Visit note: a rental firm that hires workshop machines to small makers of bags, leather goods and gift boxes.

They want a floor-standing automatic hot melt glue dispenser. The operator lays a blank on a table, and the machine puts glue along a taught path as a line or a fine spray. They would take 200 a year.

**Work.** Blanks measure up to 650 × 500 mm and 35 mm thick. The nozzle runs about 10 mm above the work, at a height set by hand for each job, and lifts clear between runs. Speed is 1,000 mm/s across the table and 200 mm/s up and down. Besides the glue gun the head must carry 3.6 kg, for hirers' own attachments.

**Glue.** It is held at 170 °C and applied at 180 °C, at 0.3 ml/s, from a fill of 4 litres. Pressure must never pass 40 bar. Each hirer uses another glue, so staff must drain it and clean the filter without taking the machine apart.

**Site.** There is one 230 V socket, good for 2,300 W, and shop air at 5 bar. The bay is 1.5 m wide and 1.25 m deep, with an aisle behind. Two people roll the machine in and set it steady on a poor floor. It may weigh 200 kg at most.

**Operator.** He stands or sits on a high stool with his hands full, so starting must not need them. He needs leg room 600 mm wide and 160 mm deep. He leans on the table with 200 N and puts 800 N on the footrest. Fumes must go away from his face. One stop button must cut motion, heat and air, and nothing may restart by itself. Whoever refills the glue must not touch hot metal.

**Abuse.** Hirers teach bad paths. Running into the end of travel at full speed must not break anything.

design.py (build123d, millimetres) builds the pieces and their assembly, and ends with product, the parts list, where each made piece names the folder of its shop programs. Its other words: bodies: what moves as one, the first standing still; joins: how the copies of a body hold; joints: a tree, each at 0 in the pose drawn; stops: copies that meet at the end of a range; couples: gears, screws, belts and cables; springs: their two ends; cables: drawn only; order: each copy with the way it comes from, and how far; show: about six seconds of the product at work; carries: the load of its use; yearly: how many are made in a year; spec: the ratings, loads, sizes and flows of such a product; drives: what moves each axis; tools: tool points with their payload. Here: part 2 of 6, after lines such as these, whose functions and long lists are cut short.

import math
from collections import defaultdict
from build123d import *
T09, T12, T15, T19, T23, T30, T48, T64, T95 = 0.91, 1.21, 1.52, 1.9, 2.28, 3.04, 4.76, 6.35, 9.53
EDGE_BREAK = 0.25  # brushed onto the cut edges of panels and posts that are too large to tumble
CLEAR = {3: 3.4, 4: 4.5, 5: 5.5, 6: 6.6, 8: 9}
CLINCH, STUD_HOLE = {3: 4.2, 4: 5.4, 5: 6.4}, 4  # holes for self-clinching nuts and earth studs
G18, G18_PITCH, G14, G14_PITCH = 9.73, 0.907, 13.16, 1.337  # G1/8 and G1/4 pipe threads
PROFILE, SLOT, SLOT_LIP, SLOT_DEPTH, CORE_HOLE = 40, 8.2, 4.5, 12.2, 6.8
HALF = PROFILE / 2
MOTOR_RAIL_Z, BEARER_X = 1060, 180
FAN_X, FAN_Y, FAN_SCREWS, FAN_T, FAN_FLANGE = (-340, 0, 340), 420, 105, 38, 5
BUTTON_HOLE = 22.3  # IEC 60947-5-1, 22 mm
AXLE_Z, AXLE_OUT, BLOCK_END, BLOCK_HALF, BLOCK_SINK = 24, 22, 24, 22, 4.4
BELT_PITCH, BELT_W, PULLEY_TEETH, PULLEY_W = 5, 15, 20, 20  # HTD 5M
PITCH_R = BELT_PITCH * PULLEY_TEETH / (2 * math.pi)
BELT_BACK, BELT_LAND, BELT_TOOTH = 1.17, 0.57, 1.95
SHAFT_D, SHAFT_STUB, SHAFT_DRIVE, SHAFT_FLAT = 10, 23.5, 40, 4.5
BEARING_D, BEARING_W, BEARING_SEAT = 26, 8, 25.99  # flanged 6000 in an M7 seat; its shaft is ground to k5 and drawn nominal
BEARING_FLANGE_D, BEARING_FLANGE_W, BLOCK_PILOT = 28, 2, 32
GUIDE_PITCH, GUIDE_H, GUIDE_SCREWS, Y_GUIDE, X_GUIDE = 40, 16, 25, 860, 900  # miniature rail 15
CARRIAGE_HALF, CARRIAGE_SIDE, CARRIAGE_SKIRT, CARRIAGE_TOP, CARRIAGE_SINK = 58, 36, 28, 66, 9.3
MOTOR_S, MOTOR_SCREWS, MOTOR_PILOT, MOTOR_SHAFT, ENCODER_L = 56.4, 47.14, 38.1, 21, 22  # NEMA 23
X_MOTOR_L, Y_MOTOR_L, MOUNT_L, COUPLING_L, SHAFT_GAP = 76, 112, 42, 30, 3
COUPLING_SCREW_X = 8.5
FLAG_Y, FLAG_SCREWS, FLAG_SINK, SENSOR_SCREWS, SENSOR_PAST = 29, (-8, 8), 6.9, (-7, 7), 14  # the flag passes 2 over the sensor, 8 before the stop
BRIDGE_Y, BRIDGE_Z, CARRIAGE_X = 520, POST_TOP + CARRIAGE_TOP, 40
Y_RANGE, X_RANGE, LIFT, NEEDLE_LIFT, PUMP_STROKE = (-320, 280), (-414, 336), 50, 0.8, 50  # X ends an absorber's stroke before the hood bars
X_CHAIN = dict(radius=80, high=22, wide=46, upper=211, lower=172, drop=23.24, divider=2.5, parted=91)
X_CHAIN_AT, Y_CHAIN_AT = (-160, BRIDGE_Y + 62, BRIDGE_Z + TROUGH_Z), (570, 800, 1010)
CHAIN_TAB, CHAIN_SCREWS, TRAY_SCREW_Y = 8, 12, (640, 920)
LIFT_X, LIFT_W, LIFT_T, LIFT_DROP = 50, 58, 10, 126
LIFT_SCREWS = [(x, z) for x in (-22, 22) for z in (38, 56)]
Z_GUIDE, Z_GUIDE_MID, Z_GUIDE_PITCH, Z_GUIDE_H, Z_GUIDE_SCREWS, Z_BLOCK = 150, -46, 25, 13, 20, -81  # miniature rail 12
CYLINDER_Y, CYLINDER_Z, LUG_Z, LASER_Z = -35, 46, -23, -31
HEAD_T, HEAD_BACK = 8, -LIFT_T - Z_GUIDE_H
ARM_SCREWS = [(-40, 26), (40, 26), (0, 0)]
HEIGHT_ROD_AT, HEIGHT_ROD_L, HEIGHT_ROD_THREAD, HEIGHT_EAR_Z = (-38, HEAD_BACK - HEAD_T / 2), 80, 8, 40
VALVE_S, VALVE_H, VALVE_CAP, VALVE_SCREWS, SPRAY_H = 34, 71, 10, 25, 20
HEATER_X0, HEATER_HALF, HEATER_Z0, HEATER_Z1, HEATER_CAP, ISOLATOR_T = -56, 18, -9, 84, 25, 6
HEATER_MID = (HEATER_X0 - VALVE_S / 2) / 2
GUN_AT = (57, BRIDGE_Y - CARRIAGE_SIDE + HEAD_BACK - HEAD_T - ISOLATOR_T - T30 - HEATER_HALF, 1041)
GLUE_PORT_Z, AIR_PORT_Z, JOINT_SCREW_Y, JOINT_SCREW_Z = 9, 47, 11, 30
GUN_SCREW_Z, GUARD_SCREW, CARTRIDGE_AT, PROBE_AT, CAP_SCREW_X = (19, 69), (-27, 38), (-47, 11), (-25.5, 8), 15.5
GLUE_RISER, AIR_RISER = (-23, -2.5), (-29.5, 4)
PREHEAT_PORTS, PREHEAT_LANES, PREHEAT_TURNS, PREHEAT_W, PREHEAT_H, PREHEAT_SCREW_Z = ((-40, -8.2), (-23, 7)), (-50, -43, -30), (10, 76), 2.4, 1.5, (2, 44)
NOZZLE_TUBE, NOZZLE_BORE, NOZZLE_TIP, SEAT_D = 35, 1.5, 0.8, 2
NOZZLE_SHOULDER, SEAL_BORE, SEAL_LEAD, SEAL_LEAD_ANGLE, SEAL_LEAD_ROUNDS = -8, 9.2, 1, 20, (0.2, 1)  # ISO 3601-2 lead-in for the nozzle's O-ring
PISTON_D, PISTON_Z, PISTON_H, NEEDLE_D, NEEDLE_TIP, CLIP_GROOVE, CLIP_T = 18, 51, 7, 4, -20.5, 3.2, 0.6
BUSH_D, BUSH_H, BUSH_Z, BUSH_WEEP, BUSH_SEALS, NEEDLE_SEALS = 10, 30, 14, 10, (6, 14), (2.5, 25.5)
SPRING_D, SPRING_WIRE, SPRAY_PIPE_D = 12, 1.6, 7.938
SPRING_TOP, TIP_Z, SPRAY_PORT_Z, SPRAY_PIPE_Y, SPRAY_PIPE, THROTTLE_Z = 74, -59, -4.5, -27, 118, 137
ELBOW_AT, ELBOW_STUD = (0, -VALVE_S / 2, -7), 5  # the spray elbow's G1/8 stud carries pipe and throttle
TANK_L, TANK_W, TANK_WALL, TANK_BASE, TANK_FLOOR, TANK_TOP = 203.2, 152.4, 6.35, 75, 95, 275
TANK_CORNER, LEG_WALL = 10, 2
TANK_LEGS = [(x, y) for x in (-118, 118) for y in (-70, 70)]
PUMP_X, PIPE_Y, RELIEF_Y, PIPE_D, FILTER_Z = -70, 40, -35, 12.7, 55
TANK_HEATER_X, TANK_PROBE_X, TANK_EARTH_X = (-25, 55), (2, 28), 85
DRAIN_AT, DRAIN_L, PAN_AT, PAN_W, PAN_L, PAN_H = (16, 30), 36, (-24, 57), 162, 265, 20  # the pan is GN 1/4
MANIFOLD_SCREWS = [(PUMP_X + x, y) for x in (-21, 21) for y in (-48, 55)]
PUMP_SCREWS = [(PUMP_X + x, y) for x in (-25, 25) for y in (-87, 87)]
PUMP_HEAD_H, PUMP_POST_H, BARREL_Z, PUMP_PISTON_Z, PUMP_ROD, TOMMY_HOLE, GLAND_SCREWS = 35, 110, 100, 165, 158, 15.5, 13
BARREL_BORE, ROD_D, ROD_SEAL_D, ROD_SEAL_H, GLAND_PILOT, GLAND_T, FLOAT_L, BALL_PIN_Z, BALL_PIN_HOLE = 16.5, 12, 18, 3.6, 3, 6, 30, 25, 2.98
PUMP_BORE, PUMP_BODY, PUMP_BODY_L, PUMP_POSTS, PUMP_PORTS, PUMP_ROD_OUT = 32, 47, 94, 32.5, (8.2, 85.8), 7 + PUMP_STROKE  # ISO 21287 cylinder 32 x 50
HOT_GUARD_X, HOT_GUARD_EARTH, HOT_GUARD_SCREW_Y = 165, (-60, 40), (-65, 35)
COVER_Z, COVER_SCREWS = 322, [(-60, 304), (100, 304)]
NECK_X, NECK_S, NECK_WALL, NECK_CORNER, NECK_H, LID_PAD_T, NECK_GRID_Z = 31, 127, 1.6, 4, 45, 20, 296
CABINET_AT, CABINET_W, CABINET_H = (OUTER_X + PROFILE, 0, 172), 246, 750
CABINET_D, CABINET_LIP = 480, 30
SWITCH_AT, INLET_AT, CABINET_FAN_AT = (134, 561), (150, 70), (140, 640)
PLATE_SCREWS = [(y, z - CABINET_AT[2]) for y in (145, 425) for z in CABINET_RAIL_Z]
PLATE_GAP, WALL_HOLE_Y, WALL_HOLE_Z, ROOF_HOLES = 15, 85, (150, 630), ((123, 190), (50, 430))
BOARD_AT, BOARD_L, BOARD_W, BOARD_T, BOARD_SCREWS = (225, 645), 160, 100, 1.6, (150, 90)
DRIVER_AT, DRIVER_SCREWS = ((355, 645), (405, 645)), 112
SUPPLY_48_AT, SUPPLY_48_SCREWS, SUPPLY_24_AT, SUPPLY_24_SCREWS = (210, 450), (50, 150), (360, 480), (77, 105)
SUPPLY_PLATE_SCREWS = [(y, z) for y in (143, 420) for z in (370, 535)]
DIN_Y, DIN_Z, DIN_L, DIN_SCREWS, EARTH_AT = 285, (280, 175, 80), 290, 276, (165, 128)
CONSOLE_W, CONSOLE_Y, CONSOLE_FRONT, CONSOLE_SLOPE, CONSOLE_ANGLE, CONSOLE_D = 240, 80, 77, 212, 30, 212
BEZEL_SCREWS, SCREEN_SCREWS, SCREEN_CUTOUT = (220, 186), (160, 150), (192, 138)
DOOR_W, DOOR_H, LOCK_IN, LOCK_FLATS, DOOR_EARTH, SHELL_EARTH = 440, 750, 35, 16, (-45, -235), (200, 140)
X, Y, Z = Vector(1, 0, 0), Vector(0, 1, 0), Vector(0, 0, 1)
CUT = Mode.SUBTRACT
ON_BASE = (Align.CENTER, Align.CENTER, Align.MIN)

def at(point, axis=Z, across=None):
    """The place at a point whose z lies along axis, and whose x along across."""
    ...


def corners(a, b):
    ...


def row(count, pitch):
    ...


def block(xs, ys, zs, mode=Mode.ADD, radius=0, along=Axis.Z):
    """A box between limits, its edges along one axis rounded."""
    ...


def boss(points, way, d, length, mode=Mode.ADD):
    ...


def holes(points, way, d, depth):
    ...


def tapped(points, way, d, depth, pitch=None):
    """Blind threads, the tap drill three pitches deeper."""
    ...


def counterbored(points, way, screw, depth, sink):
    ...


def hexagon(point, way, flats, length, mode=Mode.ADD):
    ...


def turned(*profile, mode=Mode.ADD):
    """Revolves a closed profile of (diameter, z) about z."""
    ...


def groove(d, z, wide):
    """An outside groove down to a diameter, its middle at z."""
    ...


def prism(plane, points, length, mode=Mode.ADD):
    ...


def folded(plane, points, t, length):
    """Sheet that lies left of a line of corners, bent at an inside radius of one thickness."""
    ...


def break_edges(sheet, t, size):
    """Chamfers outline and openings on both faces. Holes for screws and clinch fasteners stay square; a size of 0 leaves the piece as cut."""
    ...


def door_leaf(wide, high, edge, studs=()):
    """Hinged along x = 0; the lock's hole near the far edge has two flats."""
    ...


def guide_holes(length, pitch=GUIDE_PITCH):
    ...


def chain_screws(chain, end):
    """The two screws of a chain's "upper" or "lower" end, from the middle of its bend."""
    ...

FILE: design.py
def make_chain_arm():
    with BuildPart() as arm:
        prism(Plane.XY, [(-62, -16), (78, -16), (78, 36), (36, 36), (36, 85), (0, 85), (0, 36), (-62, 36)], T48)
        fillet(arm.edges().filter_by(Axis.Z), 3)
        holes([(x, y, 0) for x, y in ARM_SCREWS], Z, CLEAR[4], T48)
        holes([(X_CHAIN_AT[0] - CARRIAGE_X + x, X_CHAIN_AT[1] - BRIDGE_Y + y, 0) for x, y in chain_screws(X_CHAIN, "upper")], Z, 3, T48)
    return arm.part


# ---------------------------------------------------------------- lift

def make_lift_plate():
    with BuildPart() as plate:
        block((-LIFT_W / 2, LIFT_W / 2), (-LIFT_T, 0), (-LIFT_DROP, CARRIAGE_TOP), radius=2, along=Axis.Y)
        holes([(x, 0, z) for x, z in LIFT_SCREWS], -Y, CLEAR[5], LIFT_T)
        holes([(0, 0, Z_GUIDE_MID + z) for z in guide_holes(Z_GUIDE, Z_GUIDE_PITCH)], -Y, 3, LIFT_T)
        tapped([(LIFT_W / 2, -LIFT_T / 2, LASER_Z)], -X, 5, 10)
    return plate.part


def make_cylinder_mount():
    x, y = HEIGHT_ROD_AT
    with BuildPart() as mount:
        block((x - 7, LIFT_W / 2), (-LIFT_T - 8, -LIFT_T), (32, 62))
        block((x - 7, x + 7), (y - 6, -LIFT_T), (32, HEIGHT_EAR_Z))  # the height rod's nuts land on this ear
        holes([(x, y, HEIGHT_EAR_Z)], -Z, CLEAR[5], 8)
        block((-14, 14), (CYLINDER_Y - 13, -LIFT_T), (CYLINDER_Z - 9, CYLINDER_Z))
        holes([(x, -LIFT_T, z) for x, z in LIFT_SCREWS], -Y, CLEAR[5], 8)
        holes([(0, CYLINDER_Y, CYLINDER_Z)], -Z, 10, 9)  # M10 x 1, the cylinder's nose
    return mount.part


def make_head_plate():
    front, gun_x, gun_z = HEAD_BACK - HEAD_T, GUN_AT[0] - LIFT_X, GUN_AT[2] - BRIDGE_Z
    with BuildPart() as plate:
        block((-72, 24), (front, HEAD_BACK), (-121, LUG_Z), radius=2, along=Axis.Y)
        block((-8, 8), (CYLINDER_Y - 6, HEAD_BACK), (LUG_Z - 10, LUG_Z))
        holes([(0, CYLINDER_Y, LUG_Z)], -Z, 5, 10)
        tapped([(*HEIGHT_ROD_AT, LUG_Z)], -Z, 4, HEIGHT_ROD_THREAD + 2)
        counterbored([(x, front, Z_BLOCK + z) for x, z in corners(Z_GUIDE_SCREWS, Z_GUIDE_SCREWS)], Y, 3, HEAD_T, 3)
        holes([(gun_x + HEATER_MID, front, gun_z + z) for z in GUN_SCREW_Z], Y, 4, HEAD_T)
        holes([(x, front, z) for x in (-66, -50) for z in (-110, -35)], Y, 5, HEAD_T)  # M5 for hirers' attachments, screwed on from behind
    return plate.part


# ---------------------------------------------------------------- gun

def make_heat_isolator():  # glass-filled PPS plate, good for 220 C
    face = HEATER_HALF + T30
    with BuildPart() as isolator:
        block((HEATER_MID - 13, HEATER_MID + 13), (face, face + ISOLATOR_T), (6, 82), radius=2, along=Axis.Y)
        holes([(HEATER_MID, face, z) for z in GUN_SCREW_Z], Y, CLEAR[4], ISOLATOR_T)
        holes([(HEATER_MID, face, sum(GUN_SCREW_Z) / 2)], Y, 19, ISOLATOR_T)
    return isolator.part


def preheat_path():
    """The corners (x, z) of the spray air's groove in the heater block's back, 330 long."""
    ((start, _), (end, _)), (a, b, c), (low, high) = PREHEAT_PORTS, PREHEAT_LANES, PREHEAT_TURNS
    return [(start, SPRAY_PORT_Z), (a, SPRAY_PORT_Z), (a, high), (b, high), (b, low), (c, low), (c, high), (end, high), (end, SPRAY_PORT_Z)]


def make_preheat_plate():
    """Bedded in 300 C face sealant, it closes the spray air's groove."""
    with BuildPart() as plate:
        block((HEATER_X0, -VALVE_S / 2), (HEATER_HALF, HEATER_HALF + T30), (HEATER_Z0, HEATER_Z1), radius=1, along=Axis.Y)
        holes([(HEATER_MID, HEATER_HALF, z) for z in GUN_SCREW_Z], Y, CLEAR[4], T30)
        with Locations(*[at((HEATER_MID, HEATER_HALF + T30, z), Y) for z in PREHEAT_SCREW_Z]):
            CounterSinkHole(CLEAR[3] / 2, FLAG_SINK / 2, counter_sink_angle=90)
    return plate.part


def make_heater_block():  # bores and passages
    right = -VALVE_S / 2
    with BuildPart() as heater:
        block((HEATER_X0, right), (-HEATER_HALF, HEATER_HALF), (HEATER_Z0, HEATER_Z1))
        ports = [(HEATER_X0, 0, z) for z in (GLUE_PORT_Z, AIR_PORT_Z)]
        tapped(ports, X, G18, 8, G18_PITCH)
        for (x, y), inlet, outlet, past in ((GLUE_RISER, AIR_PORT_Z, GLUE_PORT_Z, 2.5), (AIR_RISER, GLUE_PORT_Z, AIR_PORT_Z, 0)):  # glue runs down, the needle's air up
            holes([(HEATER_X0, math.copysign(2.3, y), inlet)], X, 3.5, x + past - HEATER_X0)
            holes([(x, y, HEATER_Z0)], Z, 5, AIR_PORT_Z - HEATER_Z0)
            holes([(x, y, HEATER_Z0)], Z, 6, 8)  # M6 plug
            holes([(right, y, outlet)], -X, 3.5, right - x)
        path = [Vector(p) for p in preheat_path()]
        with BuildSketch(Plane.XZ.offset(-HEATER_HALF)):
            for a, b in zip(path, path[1:]):
                with Locations((a + b) / 2):
                    SlotCenterToCenter((b - a).length, PREHEAT_W, rotation=90 * (a.X == b.X))
        extrude(amount=PREHEAT_H, mode=CUT)
        for x, y in PREHEAT_PORTS:
            holes([(right, y, SPRAY_PORT_Z)], -X, 2.5, right - x)
            holes([(x, HEATER_HALF, SPRAY_PORT_Z)], -Y, 2.8, HEATER_HALF - y + 1.5)
        cartridges = [(CARTRIDGE_AT[0], s * CARTRIDGE_AT[1], HEATER_Z1) for s in (-1, 1)]
        holes(cartridges, -Z, 6.1, 60.3)
        holes(cartridges, -Z, 3.2, HEATER_Z1 - HEATER_Z0)  # a drift knocks a spent heater out
        holes([(PROBE_AT[0], -PROBE_AT[1], HEATER_Z1)], -Z, 4.1, 25.3)
        holes([(*PROBE_AT, HEATER_Z1)], -Z, 6.7, 25.3)  # the thermal fuse in its sleeve
        tapped([(HEATER_MID + s * CAP_SCREW_X, 0, HEATER_Z1) for s in (-1, 1)], -Z, 3, 7)
        tapped([(right, s * JOINT_SCREW_Y, JOINT_SCREW_Z) for s in (-1, 1)], -X, 4, 8)
        counterbored([(HEATER_MID, -HEATER_HALF, z) for z in GUN_SCREW_Z], Y, 4, 2 * HEATER_HALF, 4.5)
        tapped([(GUARD_SCREW[0], -HEATER_HALF, GUARD_SCREW[1])], Y, 4, 8)
        tapped([(HEATER_MID, HEATER_HALF, z) for z in PREHEAT_SCREW_Z], -Y, 3, 6.5)
    return heater.part


def make_heater_cover():
    with BuildPart() as cover:
        block((HEATER_X0 + 1, -VALVE_S / 2 - 1), (-HEATER_HALF - T12, -HEATER_HALF), (GLUE_PORT_Z, HEATER_Z1 - 0.3), radius=1, along=Axis.Y)
        holes([(GUARD_SCREW[0], -HEATER_HALF, GUARD_SCREW[1])], -Y, CLEAR[4], T12)
    return cover.part


def make_terminal_cap():
    top = HEATER_Z1 + HEATER_CAP
    with BuildPart() as cap:
        block((HEATER_X0, -VALVE_S / 2), (-HEATER_HALF - 2, HEATER_HALF), (HEATER_Z1, top), radius=2)
        block((HEATER_MID - 12.5, HEATER_MID + 12.5), (-14, 14), (HEATER_Z1, top - 5), CUT, 4)
        holes([(HEATER_MID + s * CAP_SCREW_X, 0, top) for s in (-1, 1)], -Z, CLEAR[3], HEATER_CAP)
        holes([(HEATER_MID + 6, 6, top)], -Z, 8, 5)  # M8 gland
        holes([(HEATER_MID, -HEATER_HALF - 2, top - 12)], Y, CLEAR[5], 6)  # earth screw
    return cap.part


def make_valve_body():  # bores and passages
    half = VALVE_S / 2
    with BuildPart() as body:
        Box(VALVE_S, VALVE_S, VALVE_H, align=ON_BASE)
        chamfer(body.edges().filter_by(Axis.Z), 1)
        for d, floor in ((PISTON_D, BUSH_Z + BUSH_H), (12, 34), (11, 31), (BUSH_D, BUSH_Z), (6.5, 0)):  # piston, M12 x 1 and seat of the seal bush, glue
            holes([(0, 0, VALVE_H)], -Z, d, VALVE_H - floor)
        chamfer(body.edges().filter_by(GeomType.CIRCLE).sort_by(Axis.Z)[-1], 0.8)  # lead-in for the piston's ring
        turned((0, 31), (11, 31), (0, 27.7), mode=CUT)  # the tap drill's point leads the bush's rings in
        holes([(0, 0, 0)], Z, 12.2, 1.15)  # O-ring 9 x 1.5
        ports = [(-half, GLUE_RISER[1], GLUE_PORT_Z), (-half, AIR_RISER[1], AIR_PORT_Z)]
        holes(ports, X, 3.5, half - 1)
        holes(ports, X, 7.2, 1.15)  # O-ring 4 x 1.5
        holes([(half, 0, BUSH_Z + BUSH_WEEP), (half, 0, VALVE_H - 5)], -X, 2, half - 3)  # weep hole, vent
        counterbored([(half, s * JOINT_SCREW_Y, JOINT_SCREW_Z) for s in (-1, 1)], -X, 4, VALVE_S, 5)
        for z, way in ((0, Z), (VALVE_H, -Z)):
            tapped([(x, y, z) for x, y in corners(VALVE_SCREWS, VALVE_SCREWS)], way, 3, 8)
    return body.part


def make_valve_cap():
    with BuildPart() as cap:
        Box(VALVE_S, VALVE_S, VALVE_CAP, align=ON_BASE)
        chamfer(cap.edges().filter_by(Axis.Z), 1)
        holes([(0, 0, 0)], Z, 13, SPRING_TOP - VALVE_H)
        holes([(0, 0, 0)], Z, 5, VALVE_CAP)
        holes([(x, y, 0) for x, y in corners(VALVE_SCREWS, VALVE_SCREWS)], Z, CLEAR[3], VALVE_CAP)
    return cap.part


def make_spray_body():
    mouth, throat = (SEAL_BORE / 2 + SEAL_LEAD * math.tan(math.radians(SEAL_LEAD_ANGLE)), 0), (SEAL_BORE / 2, SEAL_LEAD)
    with BuildPart() as body:
        block((-VALVE_S / 2, VALVE_S / 2), (-VALVE_S / 2, VALVE_S / 2), (-SPRAY_H, 0))
        chamfer(body.edges().filter_by(Axis.Z), 1)
        for d, depth in ((16, 8), (15, SPRAY_H + NOZZLE_SHOULDER), (SEAL_BORE, 15), (8, SPRAY_H)):  # M16 x 1 for the air cap, the air's ring, O-ring 6.5 x 1.5, M8 x 1 for the nozzle
            holes([(0, 0, -SPRAY_H)], Z, d, depth)
        with BuildSketch(Plane.XZ.shift_origin((0, 0, NOZZLE_SHOULDER))) as lead_in:  # its mouth is wider than the ring on the nozzle
            Polygon((0, -1), (6, -1), (6, 0), mouth, throat, (SEAL_BORE / 2, 2 * SEAL_LEAD), (0, 2 * SEAL_LEAD), align=None)
            for corner, radius in zip((mouth, throat), SEAL_LEAD_ROUNDS):
                fillet(lead_in.vertices().sort_by_distance(corner)[0], radius)
        revolve(axis=Axis.Z, mode=CUT)
        tapped([ELBOW_AT], Y, G18, ELBOW_STUD + 0.5, G18_PITCH)
        ports = [(-VALVE_S / 2, y, SPRAY_PORT_Z) for _, y in PREHEAT_PORTS]  # cold air out to the heater block, hot air back
        holes(ports, X, 2.5, VALVE_S / 2 + 1.2)
        holes(ports, X, 6.2, 1.15)  # O-ring 3 x 1.5
        holes([(0, 6.4, SPRAY_PORT_Z)], -Z, 2, SPRAY_PORT_Z - NOZZLE_SHOULDER + 0.5)  # down into the air's ring
        counterbored([(x, y, -SPRAY_H) for x, y in corners(VALVE_SCREWS, VALVE_SCREWS)], Z, 3, SPRAY_H, 5.5)
    return body.part


def make_seal_bush():
    """It screws out with its four rings; a leak of glue or air shows at the weep hole between them."""
    d = BUSH_D - 0.04
    with BuildPart() as bush:
        turned((4.1, 0), (d - 0.8, 0), (d, 0.6), (d, 21.5), (10.8, 21.5), (12, 22.1), (12, BUSH_H), (4.1, BUSH_H))
        for z in BUSH_SEALS:
            groove(7.5, z, 2)
        groove(8, BUSH_WEEP, 3)
        holes([(0, 0, z - 1) for z in NEEDLE_SEALS], Z, 6.5, 2)
        holes([(-BUSH_D, 0, BUSH_WEEP)], X, 2, 2 * BUSH_D)
        block((-7, 7), (-0.8, 0.8), (BUSH_H - 1.5, BUSH_H), CUT)  # screwdriver slot
    return bush.part


def make_needle():
    top = PISTON_Z + PISTON_H + 4
    with BuildPart() as needle:
        turned((0, NEEDLE_TIP), (1, NEEDLE_TIP), (NEEDLE_D, NEEDLE_TIP + 3), (NEEDLE_D, top - 0.5), (NEEDLE_D - 0.6, top), (0, top))
        for z in (PISTON_Z - CLIP_T / 2, PISTON_Z + PISTON_H + CLIP_T / 2):
            groove(CLIP_GROOVE, z, CLIP_T + 0.05)
    return needle.part


def make_needle_piston():
    d = PISTON_D - 0.1
    with BuildPart() as piston:
        turned((NEEDLE_D - 0.02, 0), (d, 0), (d, 2.5), (15.4, 2.5), (15.4, 4.5), (d, 4.5), (d, PISTON_H - 0.4), (d - 0.8, PISTON_H), (NEEDLE_D - 0.02, PISTON_H))
    return piston.part


def make_needle_spring():
    with BuildPart() as spring:
        Cylinder(SPRING_D / 2, SPRING_TOP - PISTON_Z - PISTON_H, align=ON_BASE)
        Hole(SPRING_D / 2 - SPRING_WIRE)
    return spring.part


def make_nozzle():
    collar = SEAL_BORE - 0.1  # it keeps the O-ring in the plain bore, past the lead-in
    with BuildPart() as nozzle:
        turned((5, 0), (6.8, 0), (8, -0.6), (8, -5), (6.7, -5), (6.7, -7), (collar, -7), (collar, NOZZLE_SHOULDER), (11, NOZZLE_SHOULDER),
               (11, -23), (6, -28), (6, -31), (2.53, -31), (2.53, -24), (SEAT_D, -24),
               (SEAT_D, NEEDLE_TIP + 1), (5, NEEDLE_TIP + 1.9))  # the seat is reamed, and lapped with its needle after brazing
        for s in (-1, 1):  # spanner flats
            block((s * 4.5, s * 6), (-6, 6), (-31, -18.5), CUT)
    return nozzle.part


def make_air_cap():
    top = 7.5 - SPRAY_H
    with BuildPart() as cap:
        turned((12.5, top), (14.8, top), (16, top - 0.6), (16, 1.6 - SPRAY_H), (14.6, 1.6 - SPRAY_H), (14.6, -SPRAY_H), (19, -SPRAY_H), (19, -31), (14, -35.5),
               (7, -36), (4.8, TIP_Z + 1), (3.2, TIP_Z + 1), (3.2, -33.8), (12.5, -31))
        for s in (-1, 1):  # spanner flats
            block((s * 8.5, s * 10), (-10, 10), (-36, -24), CUT)
    return cap.part


def make_spray_pipe():
    with BuildPart() as pipe:
        Cylinder(SPRAY_PIPE_D / 2, SPRAY_PIPE, align=ON_BASE)
        Hole(SPRAY_PIPE_D / 2 - 1)
    return pipe.part


# ---------------------------------------------------------------- melter

def make_tank_base():
    with BuildPart() as base:
        block((-127, 127), (-84, 84), (TANK_BASE, TANK_FLOOR), radius=6)
        for x in row(5, 24):  # melting fins
            block((x + 25, x + 31), (-55, 55), (TANK_FLOOR, TANK_FLOOR + 22), radius=2)
        holes([(x, y, TANK_BASE) for x, y in TANK_LEGS], Z, CLEAR[5], 20)
        holes([(PUMP_X, PIPE_Y, TANK_FLOOR)], -Z, PIPE_D + 0.1, 10)
        tapped([(PUMP_X, RELIEF_Y, TANK_FLOOR)], -Z, G18, 8, G18_PITCH)
        holes([(PUMP_X, y, TANK_FLOOR) for y in (PIPE_Y, RELIEF_Y)], -Z, 6.5, 20)
        tapped([(x, y, TANK_BASE) for x, y in MANIFOLD_SCREWS], Z, 5, 12)
        holes([(x, 84, TANK_BASE + 10) for x in TANK_HEATER_X], -Y, 12.6, 140)
        probe, thermostat = ((x, 84, TANK_BASE + 10) for x in TANK_PROBE_X)
        tapped([probe], -Y, 6, 10)
        holes([probe], -Y, 4.1, 26)
        tapped([(*DRAIN_AT, TANK_BASE)], Z, G14, 12, G14_PITCH)
        holes([(*DRAIN_AT, TANK_BASE)], Z, 9, TANK_FLOOR - TANK_BASE)
        tapped([thermostat, (TANK_EARTH_X, 84, TANK_BASE + 10)], -Y, 4, 8)
        holes([(x, 72, TANK_BASE) for x in TANK_HEATER_X], Z, 3, 10)  # set screws
    return base.part


def make_tank_wall():
    with BuildPart() as wall:
        with BuildSketch():
            RectangleRounded(TANK_L, TANK_W, TANK_CORNER)
            RectangleRounded(TANK_L - 2 * TANK_WALL, TANK_W - 2 * TANK_WALL, TANK_CORNER - TANK_WALL, mode=CUT)
        extrude(amount=TANK_TOP - T95 - TANK_FLOOR)
    return wall.part


def make_tank_flange():
    with BuildPart() as flange:
        with BuildSketch():
            RectangleRounded(222, 198, 8)
            RectangleRounded(TANK_L - 2 * TANK_WALL, TANK_W - 2 * TANK_WALL, 5, mode=CUT)
            with Locations(*PUMP_SCREWS):
                Circle(2.5, mode=CUT)
        extrude(amount=T95)
    return flange.part


def lid_layer(side, t):
    with BuildPart() as layer:
        block((-side / 2, side / 2), (-side / 2, side / 2), (0, t), radius=6)
        holes([(0, 0, 0)], Z, CLEAR[5], t)
    return layer.part


def make_tank_lid():
    return lid_layer(NECK_S + 8, T15)


def make_lid_liner():
    """It hangs under the lid's insulation, and locates the lid both ways in the neck."""
    return lid_layer(NECK_S - 6, T15)


def make_melter_cover(edge=EDGE_BREAK):
    """It stands clear over the tank's flange and the pump head, and touches nothing hot."""
    with BuildPart() as cover:
        folded(Plane.XZ.offset(-135), [(-HOT_GUARD_X, COVER_Z - 28), (-HOT_GUARD_X, COVER_Z), (HOT_GUARD_X, COVER_Z), (HOT_GUARD_X, COVER_Z - 28)], T12, 250)
        with BuildSketch(Plane.XY.offset(COVER_Z)):
            with Locations((NECK_X, 0)):
                RectangleRounded(NECK_S - 4, NECK_S - 4, NECK_CORNER)
            with Locations((PUMP_X, -11)):  # the pump's cylinder and its fittings pass
                RectangleRounded(52, 74, 4)
        extrude(amount=T12, mode=CUT)
        holes([(-2 * HOT_GUARD_X, y, z) for y, z in COVER_SCREWS], X, CLEAR[4], 4 * HOT_GUARD_X)
        break_edges(cover, T12, edge)
    return cover.part


def make_filling_neck():
    with BuildPart() as neck:
        with BuildSketch():
            RectangleRounded(NECK_S, NECK_S, NECK_CORNER)
            RectangleRounded(NECK_S - 2 * NECK_WALL, NECK_S - 2 * NECK_WALL, NECK_CORNER - NECK_WALL, mode=CUT)
        extrude(amount=NECK_H)
    return neck.part


def make_neck_grid():
    """Granules fall through its slots, but no finger reaches the tank's rim."""
    with BuildPart() as grid:
        with BuildSketch():
            RectangleRounded(NECK_S - 2 * NECK_WALL, NECK_S - 2 * NECK_WALL, NECK_CORNER - NECK_WALL)
            with GridLocations(56, 12, 2, 9):
                SlotOverall(52, 8, mode=CUT)
        extrude(amount=T15)
    return grid.part


def make_pump_guard():
    """It keeps the hand off the pump's hot rod."""
    with BuildPart() as guard:
        folded(Plane.XY, [(30, -40), (30, 32), (-70, 32), (-70, -40)], T12, PUMP_POST_H - 10)
    return guard.part


def make_tank_leg():
    with BuildPart() as leg:
        Cylinder(PIPE_D / 2, TANK_BASE, align=ON_BASE)
        Hole(PIPE_D / 2 - LEG_WALL)
    return leg.part


def make_melter_guard(edge=EDGE_BREAK):
    """It keeps the hand that fills the tank off the hot base and its leads."""
    with BuildPart() as guard:
        folded(Plane.XY.offset(4), [(HOT_GUARD_X, -90), (HOT_GUARD_X, 135), (-HOT_GUARD_X, 135), (-HOT_GUARD_X, -90)], T12, COVER_Z - 6)
        for s in (-1, 1):  # feet
            folded(Plane.XZ.offset(-55), [(s * (HOT_GUARD_X - T12), 10), (s * (HOT_GUARD_X - T12), 0), (s * (HOT_GUARD_X + 28), 0)][::s], T12, 140)
            holes([(s * BEARER_X, y, 0) for y in HOT_GUARD_SCREW_Y], Z, CLEAR[5], T12)
        holes([(PUMP_X, 135, FILTER_Z)], -Y, 40, T12)  # the socket reaches the filter plug
        holes([(DRAIN_AT[0], 135, TANK_BASE - DRAIN_L / 2)], -Y, 11, T12)  # a screwdriver reaches the drain valve
        block([PAN_AT[0] + x for x in row(2, PAN_W + 6)], (130, 140), (0, PAN_H + 4), CUT)
        holes([(-HOT_GUARD_X, y, z) for y, z in COVER_SCREWS], X, CLINCH[4], 2 * HOT_GUARD_X)
        holes([(HOT_GUARD_X, *HOT_GUARD_EARTH)], -X, STUD_HOLE, T12)
        break_edges(guard, T12, edge)
    return guard.part


def make_manifold():
    with BuildPart() as manifold:
        block((PUMP_X - 29, PUMP_X + 29), (-60, 84), (TANK_BASE - 40, TANK_BASE))
        for d, depth in ((25.2, 1.15), (20, 26), (18.5, 85), (12.1, 92.1)):  # O-ring 22 x 1.5, M20 x 1.5, the filter's room, its seat
            holes([(PUMP_X, 84, FILTER_Z)], -Y, d, depth)
        tapped([(PUMP_X, -60, FILTER_Z)], Y, G14, 11, G14_PITCH)
        holes([(PUMP_X, -60, FILTER_Z)], Y, 6.5, 52)
        ports = [(PUMP_X, y, TANK_BASE) for y in (PIPE_Y, RELIEF_Y)]
        holes(ports, -Z, 6.2, TANK_BASE - FILTER_Z)
        holes(ports, -Z, 12.2, 1.15)  # O-ring 9 x 1.5
        holes([(x, y, TANK_BASE) for x, y in MANIFOLD_SCREWS], -Z, CLEAR[5], 40)
    return manifold.part


def make_filter_plug():
    with BuildPart() as plug:
        turned((0, -32), (8.6, -32), (10, -31.3), (10, -26), (8.5, -26), (8.5, -24),  # M10 x 1 carries the screen
               (18, -24), (20, -23), (20, -3), (17.6, -3), (17.6, 0), (30, 0), (30, 3), (0, 3))
        hexagon((0, 0, 3), Z, 24, 9)
    return plug.part


def make_pump_head():
    with BuildPart() as head:
        block((-35, 35), (-96, 96), (0, PUMP_HEAD_H), radius=3)
        for d, depth in ((24, 13), (22.5, 24), (ROD_D + 0.6, PUMP_HEAD_H)):  # M24 x 1.5 for the barrel, the outlet ring, the rod's way
            holes([(0, 0, 0)], Z, d, depth)
        holes([(0, 0, PUMP_HEAD_H)], -Z, ROD_SEAL_D, GLAND_PILOT + ROD_SEAL_H + 0.2)
        holes([(0, PIPE_Y, 0)], Z, PIPE_D + 0.1, 10.5)
        holes([(0, PIPE_Y, 0)], Z, 6.5, 19)
        tapped([(0, 96, 19)], -Y, G18, 8, G18_PITCH)
        holes([(0, 96, 19)], -Y, 7.8, 87)
        holes([(x - PUMP_X, y, 0) for x, y in PUMP_SCREWS], Z, CLEAR[5], PUMP_HEAD_H)
        tapped([(x, y, PUMP_HEAD_H) for x, y in corners(PUMP_POSTS, PUMP_POSTS)], -Z, 5, 10)
        tapped([(s * GLAND_SCREWS, 0, PUMP_HEAD_H) for s in (-1, 1)], -Z, 4, 7)
    return head.part


def make_rod_gland():
    """Piloted in the seal's bore, it backs the seal and guides the rod."""
    bore, pilot = ROD_D + 0.03, ROD_SEAL_D - 0.04
    with BuildPart() as gland:
        turned((bore, -GLAND_PILOT), (pilot - 0.6, -GLAND_PILOT), (pilot, 0.3 - GLAND_PILOT), (pilot, 0), (34, 0), (34, GLAND_T), (bore, GLAND_T))
        holes([(s * GLAND_SCREWS, 0, 0) for s in (-1, 1)], Z, CLEAR[4], GLAND_T)
    return gland.part


def make_pump_barrel():
    shoulder = TANK_TOP - BARREL_Z
    with BuildPart() as barrel:
        turned((7, 0), (26.6, 0), (28.575, 1), (28.575, shoulder), (21.6, shoulder), (21.6, shoulder + 3), (24, shoulder + 3), (24, shoulder + 11),
               (22, shoulder + 12), (BARREL_BORE + 1, shoulder + 12), (BARREL_BORE, shoulder + 11.5), (BARREL_BORE, 55), (16, 55), (16, 14.7), (7, 12))
        holes([(-15, 0, BALL_PIN_Z)], X, BALL_PIN_HOLE, 30)  # a solid pin keeps the inlet ball; pressed in, it seals both walls
    return barrel.part


def make_pump_piston():
    with BuildPart() as piston:
        turned((4, 0), (BARREL_BORE - 0.04, 0), (BARREL_BORE - 0.04, 15), (13, 16.5), (13, 39.5), (12, 40), (8, 40), (8, 27), (6.8, 27), (6.8, 16.85), (4, 16))
        holes([(-8, 0, 23.5)], X, 3.5, 16)
    return piston.part


def make_pump_rod():
    """M8 at both ends; the nose under the lower thread lets the piston's ball lift 1.5."""
    nose, end = 7, [(6.4, 0), (8, 0.8), (8, 9), (6.2, 9), (6.2, 11.5), (10, 11.5)]
    with BuildPart() as rod:
        turned((0, 0), (3, 0), (3, nose), *[(d, nose + z) for d, z in end], (ROD_D - 0.02, 20), (ROD_D - 0.02, PUMP_ROD - 23), (10, PUMP_ROD - 19.5),
               *[(d, PUMP_ROD - z) for d, z in end[::-1]], (0, PUMP_ROD))
        holes([(-6, 0, PUMP_ROD - TOMMY_HOLE)], X, 3.2, 12)
    return rod.part


def make_glue_pipe():
    end = [(6.7, 0), (PIPE_D - 1, 0), (PIPE_D, 1), (PIPE_D, 3), (10.3, 3), (10.3, 5), (PIPE_D, 5)]
    with BuildPart() as pipe:
        turned(*end, *[(d, TANK_TOP - TANK_FLOOR + 20 - z) for d, z in end[::-1]])
    return pipe.part


# ---------------------------------------------------------------- cabinet

def make_cabinet_shell(edge=EDGE_BREAK):
    w, d = CABINET_W, CABINET_D
    with BuildPart() as shell:
        folded(Plane.XY.offset(T12), [(w, d - CABINET_LIP), (w, d), (0, d), (0, 0), (w, 0), (w, CABINET_LIP)], T12, CABINET_H - 2 * T12)
        holes([(SWITCH_AT[0], 0, SWITCH_AT[1])], Y, BUTTON_HOLE, T12)
        block((SWITCH_AT[0] - 1.7, SWITCH_AT[0] + 1.7), (0, T12), (SWITCH_AT[1], SWITCH_AT[1] + 13), CUT)  # notch against turning
        holes([(SHELL_EARTH[0], d, SHELL_EARTH[1])], -Y, STUD_HOLE, T12)
        holes([(0, y, z) for y, z in PLATE_SCREWS], X, CLEAR[5], T12)
        holes([(0, WALL_HOLE_Y, z) for z in WALL_HOLE_Z], X, 50, T12)
        with BuildSketch(Plane.XZ.offset(-d)):  # inlet and fan in the rear wall
            with Locations(INLET_AT):
                RectangleRounded(33, 25, 2)  # IEC 60320 C20
                with GridLocations(42, 1, 2, 1):
                    Circle(CLEAR[3] / 2)
            with Locations(CABINET_FAN_AT):
                with GridLocations(1, 10, 1, 9):
                    SlotOverall(90, 6)
                with GridLocations(FAN_SCREWS, FAN_SCREWS, 2, 2):
                    Circle(CLEAR[4] / 2)
        extrude(amount=T12, mode=CUT)
        break_edges(shell, T12, edge)
    return shell.part


def make_cabinet_roof(edge=EDGE_BREAK):
    with BuildPart() as roof:
        block((0, CABINET_W), (0, CABINET_D), (0, T12), radius=2 * T12)
        holes([(x, y, 0) for x, y in ROOF_HOLES], Z, 50, T12)
        break_edges(roof, T12, edge)
    return roof.part


def make_cabinet_floor(edge=EDGE_BREAK):
    with BuildPart() as floor:
        block((0, CABINET_W), (0, CABINET_D), (0, T12), radius=2 * T12)
        with BuildSketch():  # air inlet
            with Locations((CABINET_W / 2, 150)), GridLocations(1, 14, 1, 10):
                SlotOverall(140, 6)
        extrude(amount=T12, mode=CUT)
        break_edges(floor, T12, edge)
    return floor.part


def make_cabinet_door(edge=EDGE_BREAK):
    return door_leaf(DOOR_W, DOOR_H, edge, [DOOR_EARTH])


def console_outline():
    rise, run = (CONSOLE_SLOPE * f(math.radians(CONSOLE_ANGLE)) for f in (math.sin, math.cos))
    return [(CONSOLE_D, 0), (CONSOLE_D, CONSOLE_FRONT + rise), (run, CONSOLE_FRONT + rise), (0, CONSOLE_FRONT), (0, 0)]


def console_desk():
    """The middle of the sloping face."""
    return Pos(0, 0, CONSOLE_FRONT) * Rot(CONSOLE_ANGLE, 0, 0) * Pos(0, CONSOLE_SLOPE / 2, 0)


def make_console(edge=EDGE_BREAK):
    with BuildPart() as console:
        folded(Plane.YZ.offset(T12 - CONSOLE_W / 2), console_outline(), T12, CONSOLE_W - 2 * T12)
        with BuildSketch(Plane(console_desk())):
            RectangleRounded(200, 166, 4)
            with GridLocations(*BEZEL_SCREWS, 2, 2):
                Circle(CLINCH[4] / 2)
        extrude(amount=-T12, mode=CUT)
        break_edges(console, T12, edge)
    return console.part


def make_console_cheek(edge=EDGE_BREAK):
    with BuildPart() as cheek:
        prism(Plane.YZ, console_outline(), T12)
        fillet(cheek.edges().filter_by(Axis.X).sort_by(Axis.Z)[2:], 2 * T12)
        break_edges(cheek, T12, edge)
    return cheek.part


def make_screen_bezel(edge=EDGE_BREAK):
    with BuildPart() as bezel:
        with BuildSketch():
            RectangleRounded(CONSOLE_W, CONSOLE_SLOPE - 4, 3)
            Rectangle(*SCREEN_CUTOUT, mode=CUT)
            for pattern, screw in ((BEZEL_SCREWS, 4), (SCREEN_SCREWS, 3)):
                with GridLocations(*pattern, 2, 2):
                    Circle(CLEAR[screw] / 2, mode=CUT)
        extrude(amount=T15)
        break_edges(bezel, T15, edge)
    return bezel.part


def plate_nuts():
    """Where the mounting plate's clinch nuts stand, by thread."""
    return {3: [(BOARD_AT[0] + y, BOARD_AT[1] + z) for y, z in corners(*BOARD_SCREWS)] + SUPPLY_PLATE_SCREWS,
            4: [(y, z + s) for y, z in DRIVER_AT for s in row(2, DRIVER_SCREWS)] + [(DIN_Y + y, z) for y in row(2, DIN_SCREWS) for z in DIN_Z]}


def make_mounting_plate():
    with BuildPart() as plate:
        block((0, T23), (130, 440), (36, 740), radius=3, along=Axis.X)
        holes([(0, y, z) for y, z in PLATE_SCREWS], X, CLEAR[5], T23)
        holes([(0, *EARTH_AT)], X, STUD_HOLE, T23)
        for d, points in plate_nuts().items():
            holes([(0, y, z) for y, z in points], X, CLINCH[d], T23)
    return plate.part


def make_supply_plate():  # it comes out forward with both supplies
    with BuildPart() as plate:
        block((135, 428), (360, 545), (0, T23), radius=3)
        holes([(x, y, 0) for x, y in SUPPLY_PLATE_SCREWS], Z, CLEAR[3], T23)
        for (x, y), pattern, d in ((SUPPLY_48_AT, SUPPLY_48_SCREWS, 4), (SUPPLY_24_AT, SUPPLY_24_SCREWS, 3)):
            holes([(x + a, y + b, 0) for a, b in corners(*pattern)], Z, CLEAR[d], T23)
    return plate.part


def make_motion_board():
    with BuildPart() as board:
        with BuildSketch():
            Rectangle(BOARD_L, BOARD_W)
            with GridLocations(*BOARD_SCREWS, 2, 2):
                Circle(1.6, mode=CUT)
        extrude(amount=BOARD_T)
    return board.part


# ---------------------------------------------------------------- standard parts

def make_screw(kind, d, length):
    """Cap: ISO 4762; Button: ISO 7380; Countersunk: ISO 10642; Set: ISO 4026."""
    tip = [(0, -length), (0.76 * d, -length), (d, 0.12 * d - length)]
    with BuildPart() as screw:
        if kind == "Cap":
            head, top, key = {3: 5.5, 4: 7, 5: 8.5, 6: 10, 8: 13}[d], d, {3: 2.5, 4: 3, 5: 4, 6: 5, 8: 6}[d]
            turned(*tip, (d, 0), (head, 0), (head, 0.9 * d), (head - 0.2 * d, d), (0, d))
        elif kind == "Button":
            head, top, key = {3: 5.7, 4: 7.6, 5: 9.5, 8: 14}[d], 0.55 * d, {3: 2, 4: 2.5, 5: 3, 8: 5}[d]
            with BuildSketch(Plane.XZ):
                with BuildLine():
                    Polyline((0.38 * d, top), (0, top), *[(a / 2, z) for a, z in tip], (d / 2, 0), (head / 2, 0), (head / 2, 0.15 * top))
                    RadiusArc((head / 2, 0.15 * top), (0.38 * d, top), -0.55 * head)
                make_face()
            revolve(axis=Axis.Z)
        else:
            top, key = 0, d * (0.5 if kind == "Set" else 0.6)
            turned(*tip, *([(d, 0)] if kind == "Set" else [(d, -0.62 * d), (2.24 * d, 0)]), (0, 0))
        hexagon((0, 0, top), -Z, key, 0.42 * d, CUT)
    return screw.part


def make_nut(d, flats, high):
    with BuildPart() as nut:
        hexagon((0, 0, 0), Z, flats, high)
        Hole(d / 2)
    return nut.part


def make_nyloc_nut(d, flats, high, overall):
    with BuildPart() as nut:
        hexagon((0, 0, 0), Z, flats, high)
        turned((0, high), (0.94 * flats, high), (0.8 * flats, overall), (0, overall))
        Hole(d / 2)
    return nut.part


def make_e_clip():
    with BuildPart() as clip:
        Cylinder(3.5, CLIP_T, align=ON_BASE)
        Hole(CLIP_GROOVE / 2)
        block((0, 4), (-1.35, 1.35), (0, CLIP_T), CUT)
    return clip.part


def make_slot_nut(d):
    with BuildPart() as nut:
        side = [(4.35, -6.4), (6.75, -4), (6.75, 0), (3.9, 0), (3.9, 1.2)]
        prism(Plane.YZ.offset(-11), side + [(-y, z) for y, z in side[::-1]], 22)
        Hole(d / 2)
    return nut.part


def make_hammer_nut():
    with BuildPart() as nut:
        side = [(4, -3.1), (5, -2.1), (5, 0), (2.9, 0), (2.9, 1.3)]
        prism(Plane.YZ.offset(-2.9), side + [(-y, z) for y, z in side[::-1]], 5.8)
        Hole(2)
    return nut.part


def make_clinch_nut(d, body, high):
    with BuildPart() as nut:
        turned((d, -0.9), (CLINCH[d], -0.9), (CLINCH[d], 0), (body, 0), (body, high), (d, high))
    return nut.part


def make_standoff(d, flats, high, stud, deep):
    with BuildPart() as standoff:
        hexagon((0, 0, 0), Z, flats, high)
        boss([(0, 0, 0)], -Z, d, stud)
        holes([(0, 0, high)], -Z, d, deep)
    return standoff.part


def make_round(d, length, bore=0):
    """A bought pin, ring, probe or tube that stands on z = 0."""
    with BuildPart() as piece:
        Cylinder(d / 2, length, align=ON_BASE)
        if bore:
            Hole(bore / 2)
    return piece.part


def make_o_ring(bore, cord):
    with BuildPart() as ring:
        Torus((bore + cord) / 2, cord / 2)
    return ring.part


def make_ball(d):
    with BuildPart() as ball:
        Sphere(d / 2)
    return ball.part


def make_grommet(hole, bore):
    with BuildPart() as grommet:
        turned((bore, -2), (hole + 3, -2), (hole + 3, 0), (hole, 0), (hole, T15), (hole + 1.4, T15), (hole - 1, T15 + 2), (bore, T15 + 2))
    return grommet.part


def make_cable_entry(name, hole):
    """A membrane grommet, pierced where each cable passes; it grips them and keeps fingers out."""
    blank, inward = make_grommet(hole, 0), PLACES[name][0].inverse()
    with BuildPart() as entry:
        add(blank)
        for lead in CABLES:
            points = [(inward * Pos(*p)).position for _, p, _ in lead["through"]]
            for a, b in zip(points, points[1:]):
                if a.Z * b.Z < 0 and (spot := a + (b - a) * (a.Z / (a.Z - b.Z))).length < hole / 2:
                    holes([spot - Z * 3], Z, lead["d"], 8)
    return entry.part


def make_pedal_gland():
    with BuildPart() as gland:
        turned((0, -8), (12, -8), (12, 8), (14, 8), (14, 17), (10, 20), (0, 20))
        for z, high in ((0, 4), (8, 6)):
            hexagon((0, 0, z), Z, 15, high)
        Hole(2.75)
    return gland.part

def make_cable_clip():
    with BuildPart() as clip:
        turned((0, -6), (4, -6), (7.2, -T12), (6.3, -T12), (6.3, 0), (14, 0), (14, 1.5), (5, 1.5), (5, 25), (0, 25))
        block((-1.5, 1.5), (-4, 4), (-6, 0), CUT)
        block((-3, 3), (-4.8, 4.8), (23, 38.3), radius=4, along=Axis.X)
        block((-3, 3), (-3.6, 3.6), (24.2, 37.1), CUT, 3, Axis.X)
    return clip.part


# ---------------------------------------------------------------- bought frame fittings

def make_slot_strip(length):
    side = [(5.5, 0.5), (5.5, 0), (4.05, 0), (4.05, -SLOT_LIP), (4.45, -SLOT_LIP), (3.9, -6), (3.3, -6), (3.3, -0.4)]
    with BuildPart() as strip:
        prism(Plane.YZ.offset(-length / 2), side + [(-y, z) for y, z in side[::-1]], length)
    return strip.part


def make_angle(long, high, wide, wall, hole_x, hole_z, screw):
    with BuildPart() as angle:
        prism(Plane.XZ.offset(-wide / 2), [(0, 0), (long, 0), (long, wall), (wall, high), (0, high)], wide)
        block((wall, long), (wall / 2 - wide / 2, wide / 2 - wall / 2), (wall, high), CUT)
        holes([(hole_x, 0, 0)], Z, CLEAR[screw], wall)
        holes([(0, 0, hole_z)], X, CLEAR[screw], wall)
    return angle.part


def make_post_cap():
    with BuildPart() as cap:
        block((-HALF, HALF), (-HALF, HALF), (0, 4), radius=2)
        boss([(0, 0, 0)], -Z, CORE_HOLE, 10)
        for z in (-2, -5, -8):  # barbs, 0.4 oversize as sold and drawn as they sit
            groove(CORE_HOLE - 1, z, 1)
    return cap.part


def make_foot_base():
    with BuildPart() as base:
        turned((0, 0), (56, 0), (56, 9), (52, 13), (24, 25), (0, 25))
    return base.part


def make_foot_stud():
    with BuildPart() as stud:
        hexagon((0, 0, 25), Z, 17, 7)
        boss([(0, 0, 32)], Z, 12, 60)
    return stud.part


def make_castor_fork():
    with BuildPart() as fork:
        prism(Plane.XZ.offset(-19), [(-16, -10), (22, -10), (41, -60), (37, -72), (24, -72)], 38)
        block((-30, 50), (-16.5, 16.5), (-80, -16), CUT)
        turned((0, 25), (12, 25), (12, 0), (40, 0), (44, -4), (44, -14), (0, -14))
        boss([(30, -19, -62.5)], Y, 8, 38)
        for s in (-1, 1):
            hexagon((30, s * 19, -62.5), Y * s, 13, 6)
    return fork.part


def make_castor_wheel():
    with BuildPart() as wheel:
        boss([(30, -15, -62.5)], Y, 75, 30)
        fillet(wheel.edges().filter_by(GeomType.CIRCLE), 8)
        for s in (-1, 1):
            holes([(30, s * 15, -62.5)], Y * -s, 48, 3)
        boss([(30, -16.5, -62.5)], Y, 20, 33)
        holes([(30, -16.5, -62.5)], Y, 8, 33)
    return wheel.part


HINGE_X, HINGE_Z = 12, 7


def make_hinge_pin_half():
    with BuildPart() as half:
        boss([(HINGE_X, 0, HINGE_Z)], -Y, 10, 25)
        boss([(HINGE_X, 0, HINGE_Z)], Y, 6, 18)
        block((HINGE_X - 4, HINGE_X + 4), (-25, -0.5), (0, 5))
    return half.part


def make_hinge_door_half():
    with BuildPart() as half:
        boss([(HINGE_X, 0, HINGE_Z)], Y, 10, 25)
        block((-8, HINGE_X - 3), (0.5, 25), (T15, HINGE_Z))
        holes([(HINGE_X, 0, HINGE_Z)], Y, 6.1, 20)
    return half.part


def make_lock_body():
    with BuildPart() as body:
        turned((12.2, T15 + 4), (24, T15 + 4), (28, T15), (19, T15), (19, -14), (12.2, -14))
        for s in (-1, 1):
            block((-10, 10), (s * LOCK_FLATS / 2, s * 10), (-14, T15), CUT)
    return body.part


def make_lock_core():
    with BuildPart() as core:
        turned((0, T15 + 6), (16, T15 + 6), (16, T15 + 4), (12, T15 + 4), (12, -14.2), (0, -14.2))
        block((-3.5, 3.5), (-3.5, 3.5), (-1, T15 + 6), CUT)  # for a square key
        holes([(0, 0, -14.2)], Z, 4, 10)
    return core.part


def make_lock_tongue():
    with BuildPart() as tongue:
        prism(Plane.XZ.offset(-8), [(8, -14.2), (-17, -14.2), (-21, -1.9), (-31, -1.9), (-31, -3.9), (-22.5, -3.9), (-18.5, -16.2), (8, -16.2)], 16)
        holes([(0, 0, -14.2)], -Z, CLEAR[4], 2)
    return tongue.part


# ---------------------------------------------------------------- bought drive parts

def guide_section(wide, high, play=0):
    w = wide / 2 + play
    side = [(w, -play), (w, high * 0.45), (w - 1.1, high * 0.58), (w - 1.1, high * 0.68), (w, high * 0.8), (w, high + play)]
    return side + [(-y, z) for y, z in side[::-1]]


def make_guide_rail(length, wide=15, high=10, pitch=GUIDE_PITCH):
    with BuildPart() as rail:
        prism(Plane.YZ.offset(-length / 2), guide_section(wide, high), length)
        counterbored([(x, 0, high) for x in guide_holes(length, pitch)], -Z, 3, high, 4.5)
    return rail.part


def make_guide_block(long, wide, gap, top, screws, deep, rail):
    with BuildPart() as slider:
        block((7 - long / 2, long / 2 - 7), (-wide / 2, wide / 2), (gap, top))
        block((-long / 2, long / 2), (0.5 - wide / 2, wide / 2 - 0.5), (gap, top - 0.6))  # end caps and wipers
        prism(Plane.YZ.offset(-long / 2), guide_section(*rail, 0.05), long, CUT)
        holes([(x, y, top) for x, y in corners(screws, screws)], -Z, 3, deep)
    return slider.part


def make_belt(beam):
    span = beam + 2 * AXLE_OUT
    half_loop = span + math.pi * PITCH_R

    def point(s, inward):
        turn, s = divmod(s, half_loop)
        angle, r, side = max(s - span, 0) / PITCH_R, PITCH_R - inward, 1 - 2 * turn
        return side * (min(s, span) - span / 2 + r * math.sin(angle)), side * r * math.cos(angle)

    tooth = [(-1.65, 0), (-0.8, BELT_TOOTH), (0.8, BELT_TOOTH), (1.65, 0)]
    inside = [point((k + 0.5) * BELT_PITCH + s, BELT_LAND + h) for k in range(round(2 * half_loop / BELT_PITCH)) for s, h in tooth]
    with BuildSketch() as back:
        SlotCenterToCenter(span, 2 * (PITCH_R + BELT_BACK))
    with BuildPart() as belt:
        extrude(Face(back.wire(), [Wire.make_polygon(inside)]), BELT_W, dir=Z, clean=False)
    return belt.part


def make_pulley():
    tip = PITCH_R - BELT_LAND
    with BuildPart() as pulley:
        with BuildSketch():
            Circle(tip)
            with PolarLocations(tip, PULLEY_TEETH, 180 / PULLEY_TEETH):
                Polygon((-2.16, -0.85), (0, -1.7), (0, 1.7), (-2.16, 0.85), align=None, mode=CUT)
        extrude(amount=PULLEY_W / 2, both=True)
        for s in (-1, 1):
            boss([(0, 0, s * PULLEY_W / 2)], Z * -s, 36, 1.5)
        Hole(SHAFT_D / 2)
        holes([(0, 0, 0)], -X, 4, 20)
    return pulley.part


def make_motor(long, through):
    half = (-MOTOR_S / 2, MOTOR_S / 2)
    with BuildPart() as motor:
        block(half, half, (-long - ENCODER_L, 0), radius=4)
        for x, y in corners(MOTOR_SCREWS + 20, MOTOR_SCREWS + 20):  # room for the screws
            block((x - 15, x + 15), (y - 15, y + 15), (-long - ENCODER_L, -5), CUT, 5)
        for z in (-12, -long):  # seams of front cap and encoder cover
            with BuildSketch(Plane.XY.offset(z)):
                Rectangle(MOTOR_S, MOTOR_S)
                Rectangle(MOTOR_S - 1.2, MOTOR_S - 1.2, mode=CUT)
            extrude(amount=0.8, mode=CUT)
        boss([(0, 0, 0)], Z, MOTOR_PILOT, 1.6)
        holes([(x, y, 0) for x, y in corners(MOTOR_SCREWS, MOTOR_SCREWS)], -Z, CLEAR[4], 5)
        holes([(0, 0, 1.6)], -Z, 8.1, long + (ENCODER_L + 2 if through else 0))
        holes([(0, 0, -14)], -Z, 36, long - 28)
    return motor.part


def make_motor_rotor(long, through):
    back = -long - ENCODER_L - MOTOR_SHAFT if through else 4 - long
    with BuildPart() as rotor:
        boss([(0, 0, back)], Z, 8, MOTOR_SHAFT - back)
        chamfer(rotor.edges().filter_by(GeomType.CIRCLE), 0.5)
        boss([(0, 0, -14.1)], -Z, 35.6, long - 28.2)
    return rotor.part


def make_coupling():
    with BuildPart() as coupling:
        turned((10, 0), (25, 0), (25, 11), (23, 11), (23, 19), (25, 19), (25, COUPLING_L), (8, COUPLING_L), (8, COUPLING_L / 2), (10, COUPLING_L / 2))
        for z in (0, COUPLING_L - 9):  # the hubs' halves and the seats of their screws
            block((-13, 13), (-0.5, 0.5), (z, z + 9), CUT)
            holes([(x, 4, z + 4.5) for x in row(2, 2 * COUPLING_SCREW_X)], Y, 5.5, 10)
    return coupling.part


def make_home_sensor():
    with BuildPart() as sensor:
        block((-14, 26), (-9, 9), (0, 12), radius=1.5)
        holes([(x, 0, 0) for x in SENSOR_SCREWS], Z, CLEAR[4], 12)
    return sensor.part


def make_stop_buffer(d, stroke, long):  # its plunger is drawn out, as one with the body
    end = stroke + long
    with BuildPart() as buffer:
        turned((0, 0), (4, 0), (4, stroke), (d, stroke), (d, end), (0, end))
        block((-5, 5), (-0.6, 0.6), (end - 2, end), CUT)
    return buffer.part


def make_bearing_outer_ring():
    with BuildPart() as ring:
        boss([(0, 0, 0)], Z, BEARING_D, BEARING_W)
        boss([(0, 0, BEARING_W)], -Z, BEARING_FLANGE_D, BEARING_FLANGE_W)
        Hole(15.3 / 2)
    return ring.part


def make_chain(moving, radius, high, wide, upper, lower, drop, divider, parted):
    """The links that lie in the tray, up to the height parted, or those above it, which travel."""
    mid, steps = high / 2, round(math.pi * radius / high)
    pins = [(lower * k / round(lower / high), mid) for k in range(round(lower / high), 0, -1)]
    pins += [(-radius * math.sin(math.pi * k / steps), mid + radius - radius * math.cos(math.pi * k / steps)) for k in range(steps + 1)]
    pins += [(upper * (k + 1) / round(upper / high), mid + 2 * radius) for k in range(round(upper / high))]
    end, seat = (upper, 2 * radius - drop) if moving else (lower, 0)
    sides, reach = (-wide / 2, wide / 2), max(upper, lower) + high

    def edge(side):  # along the links, notched at each pin
        links = [(Vector(a), Vector(b) - Vector(a)) for a, b in zip(pins, pins[1:])]
        gap = 0.05 + (0.5 * mid / radius if side < 0 else 0)
        return [a + run * t + Z.cross(run).normalized() * side * h for a, run in links for t, h in ((gap, mid - 4), (gap, mid), (1 - gap, mid), (1 - gap, mid - 4))]

    with BuildPart() as chain:
        with BuildSketch(Plane.XZ):
            Polygon(*edge(1), *edge(-1)[::-1], align=None)
        extrude(amount=wide / 2, both=True)
        with BuildSketch(Plane.XZ) as room:
            with Locations((reach / 2, mid + radius)):
                SlotCenterToCenter(reach, 2 * radius + high - 4)
                SlotCenterToCenter(reach, 2 * radius - high + 4, mode=CUT)
        for a, b in ((2 - wide / 2, divider - 0.75), (divider + 0.75, wide / 2 - 2)):  # the glue hose has a lane of its own
            extrude(Pos(0, a, 0) * room.sketch, b - a, dir=Y, mode=CUT)
        block((-2 * radius, reach), sides, (parted + 0.1, 3 * radius) if moving else (0, parted), Mode.INTERSECT)
        add(chain.solids().sort_by(SortBy.VOLUME)[-1], mode=Mode.REPLACE)
        block((end - 8, end + 2 * CHAIN_TAB), sides, (seat, seat + 2))
        for y in row(4, wide / 4):  # the comb that the cables are tied to
            block((end, end + 3 * CHAIN_TAB), (y - 2, y + 2), (seat, seat + 2))
        block((end - 8, end - 5), sides, (seat, seat + 2 + drop * moving))
        holes([(end + CHAIN_TAB, s * CHAIN_SCREWS, seat) for s in (-1, 1)], Z, CLEAR[3], 2)
    return chain.part


def make_lift_cylinder():
    with BuildPart() as body:
        turned((5.1, -9), (10, -9), (10, 0), (20, 0), (20, 14), (17.5, 15), (17.5, 79), (20, 80), (20, 93), (18, 94), (5, 94), (5, 88), (2, 88), (2, 76),
               (16, 76), (16, 14), (5.1, 14))
        block((-11, -9), (-10, 10), (0, 14), CUT)
        holes([(-9, 0, 7)], X, 5, 4.5)
    return body.part


def make_lift_rod():
    end = LUG_Z - 10 - CYLINDER_Z
    with BuildPart() as rod:
        turned((0, end), (5, end), (5, 14), (15.9, 14), (15.9, 76 - LIFT), (0, 76 - LIFT))
    return rod.part
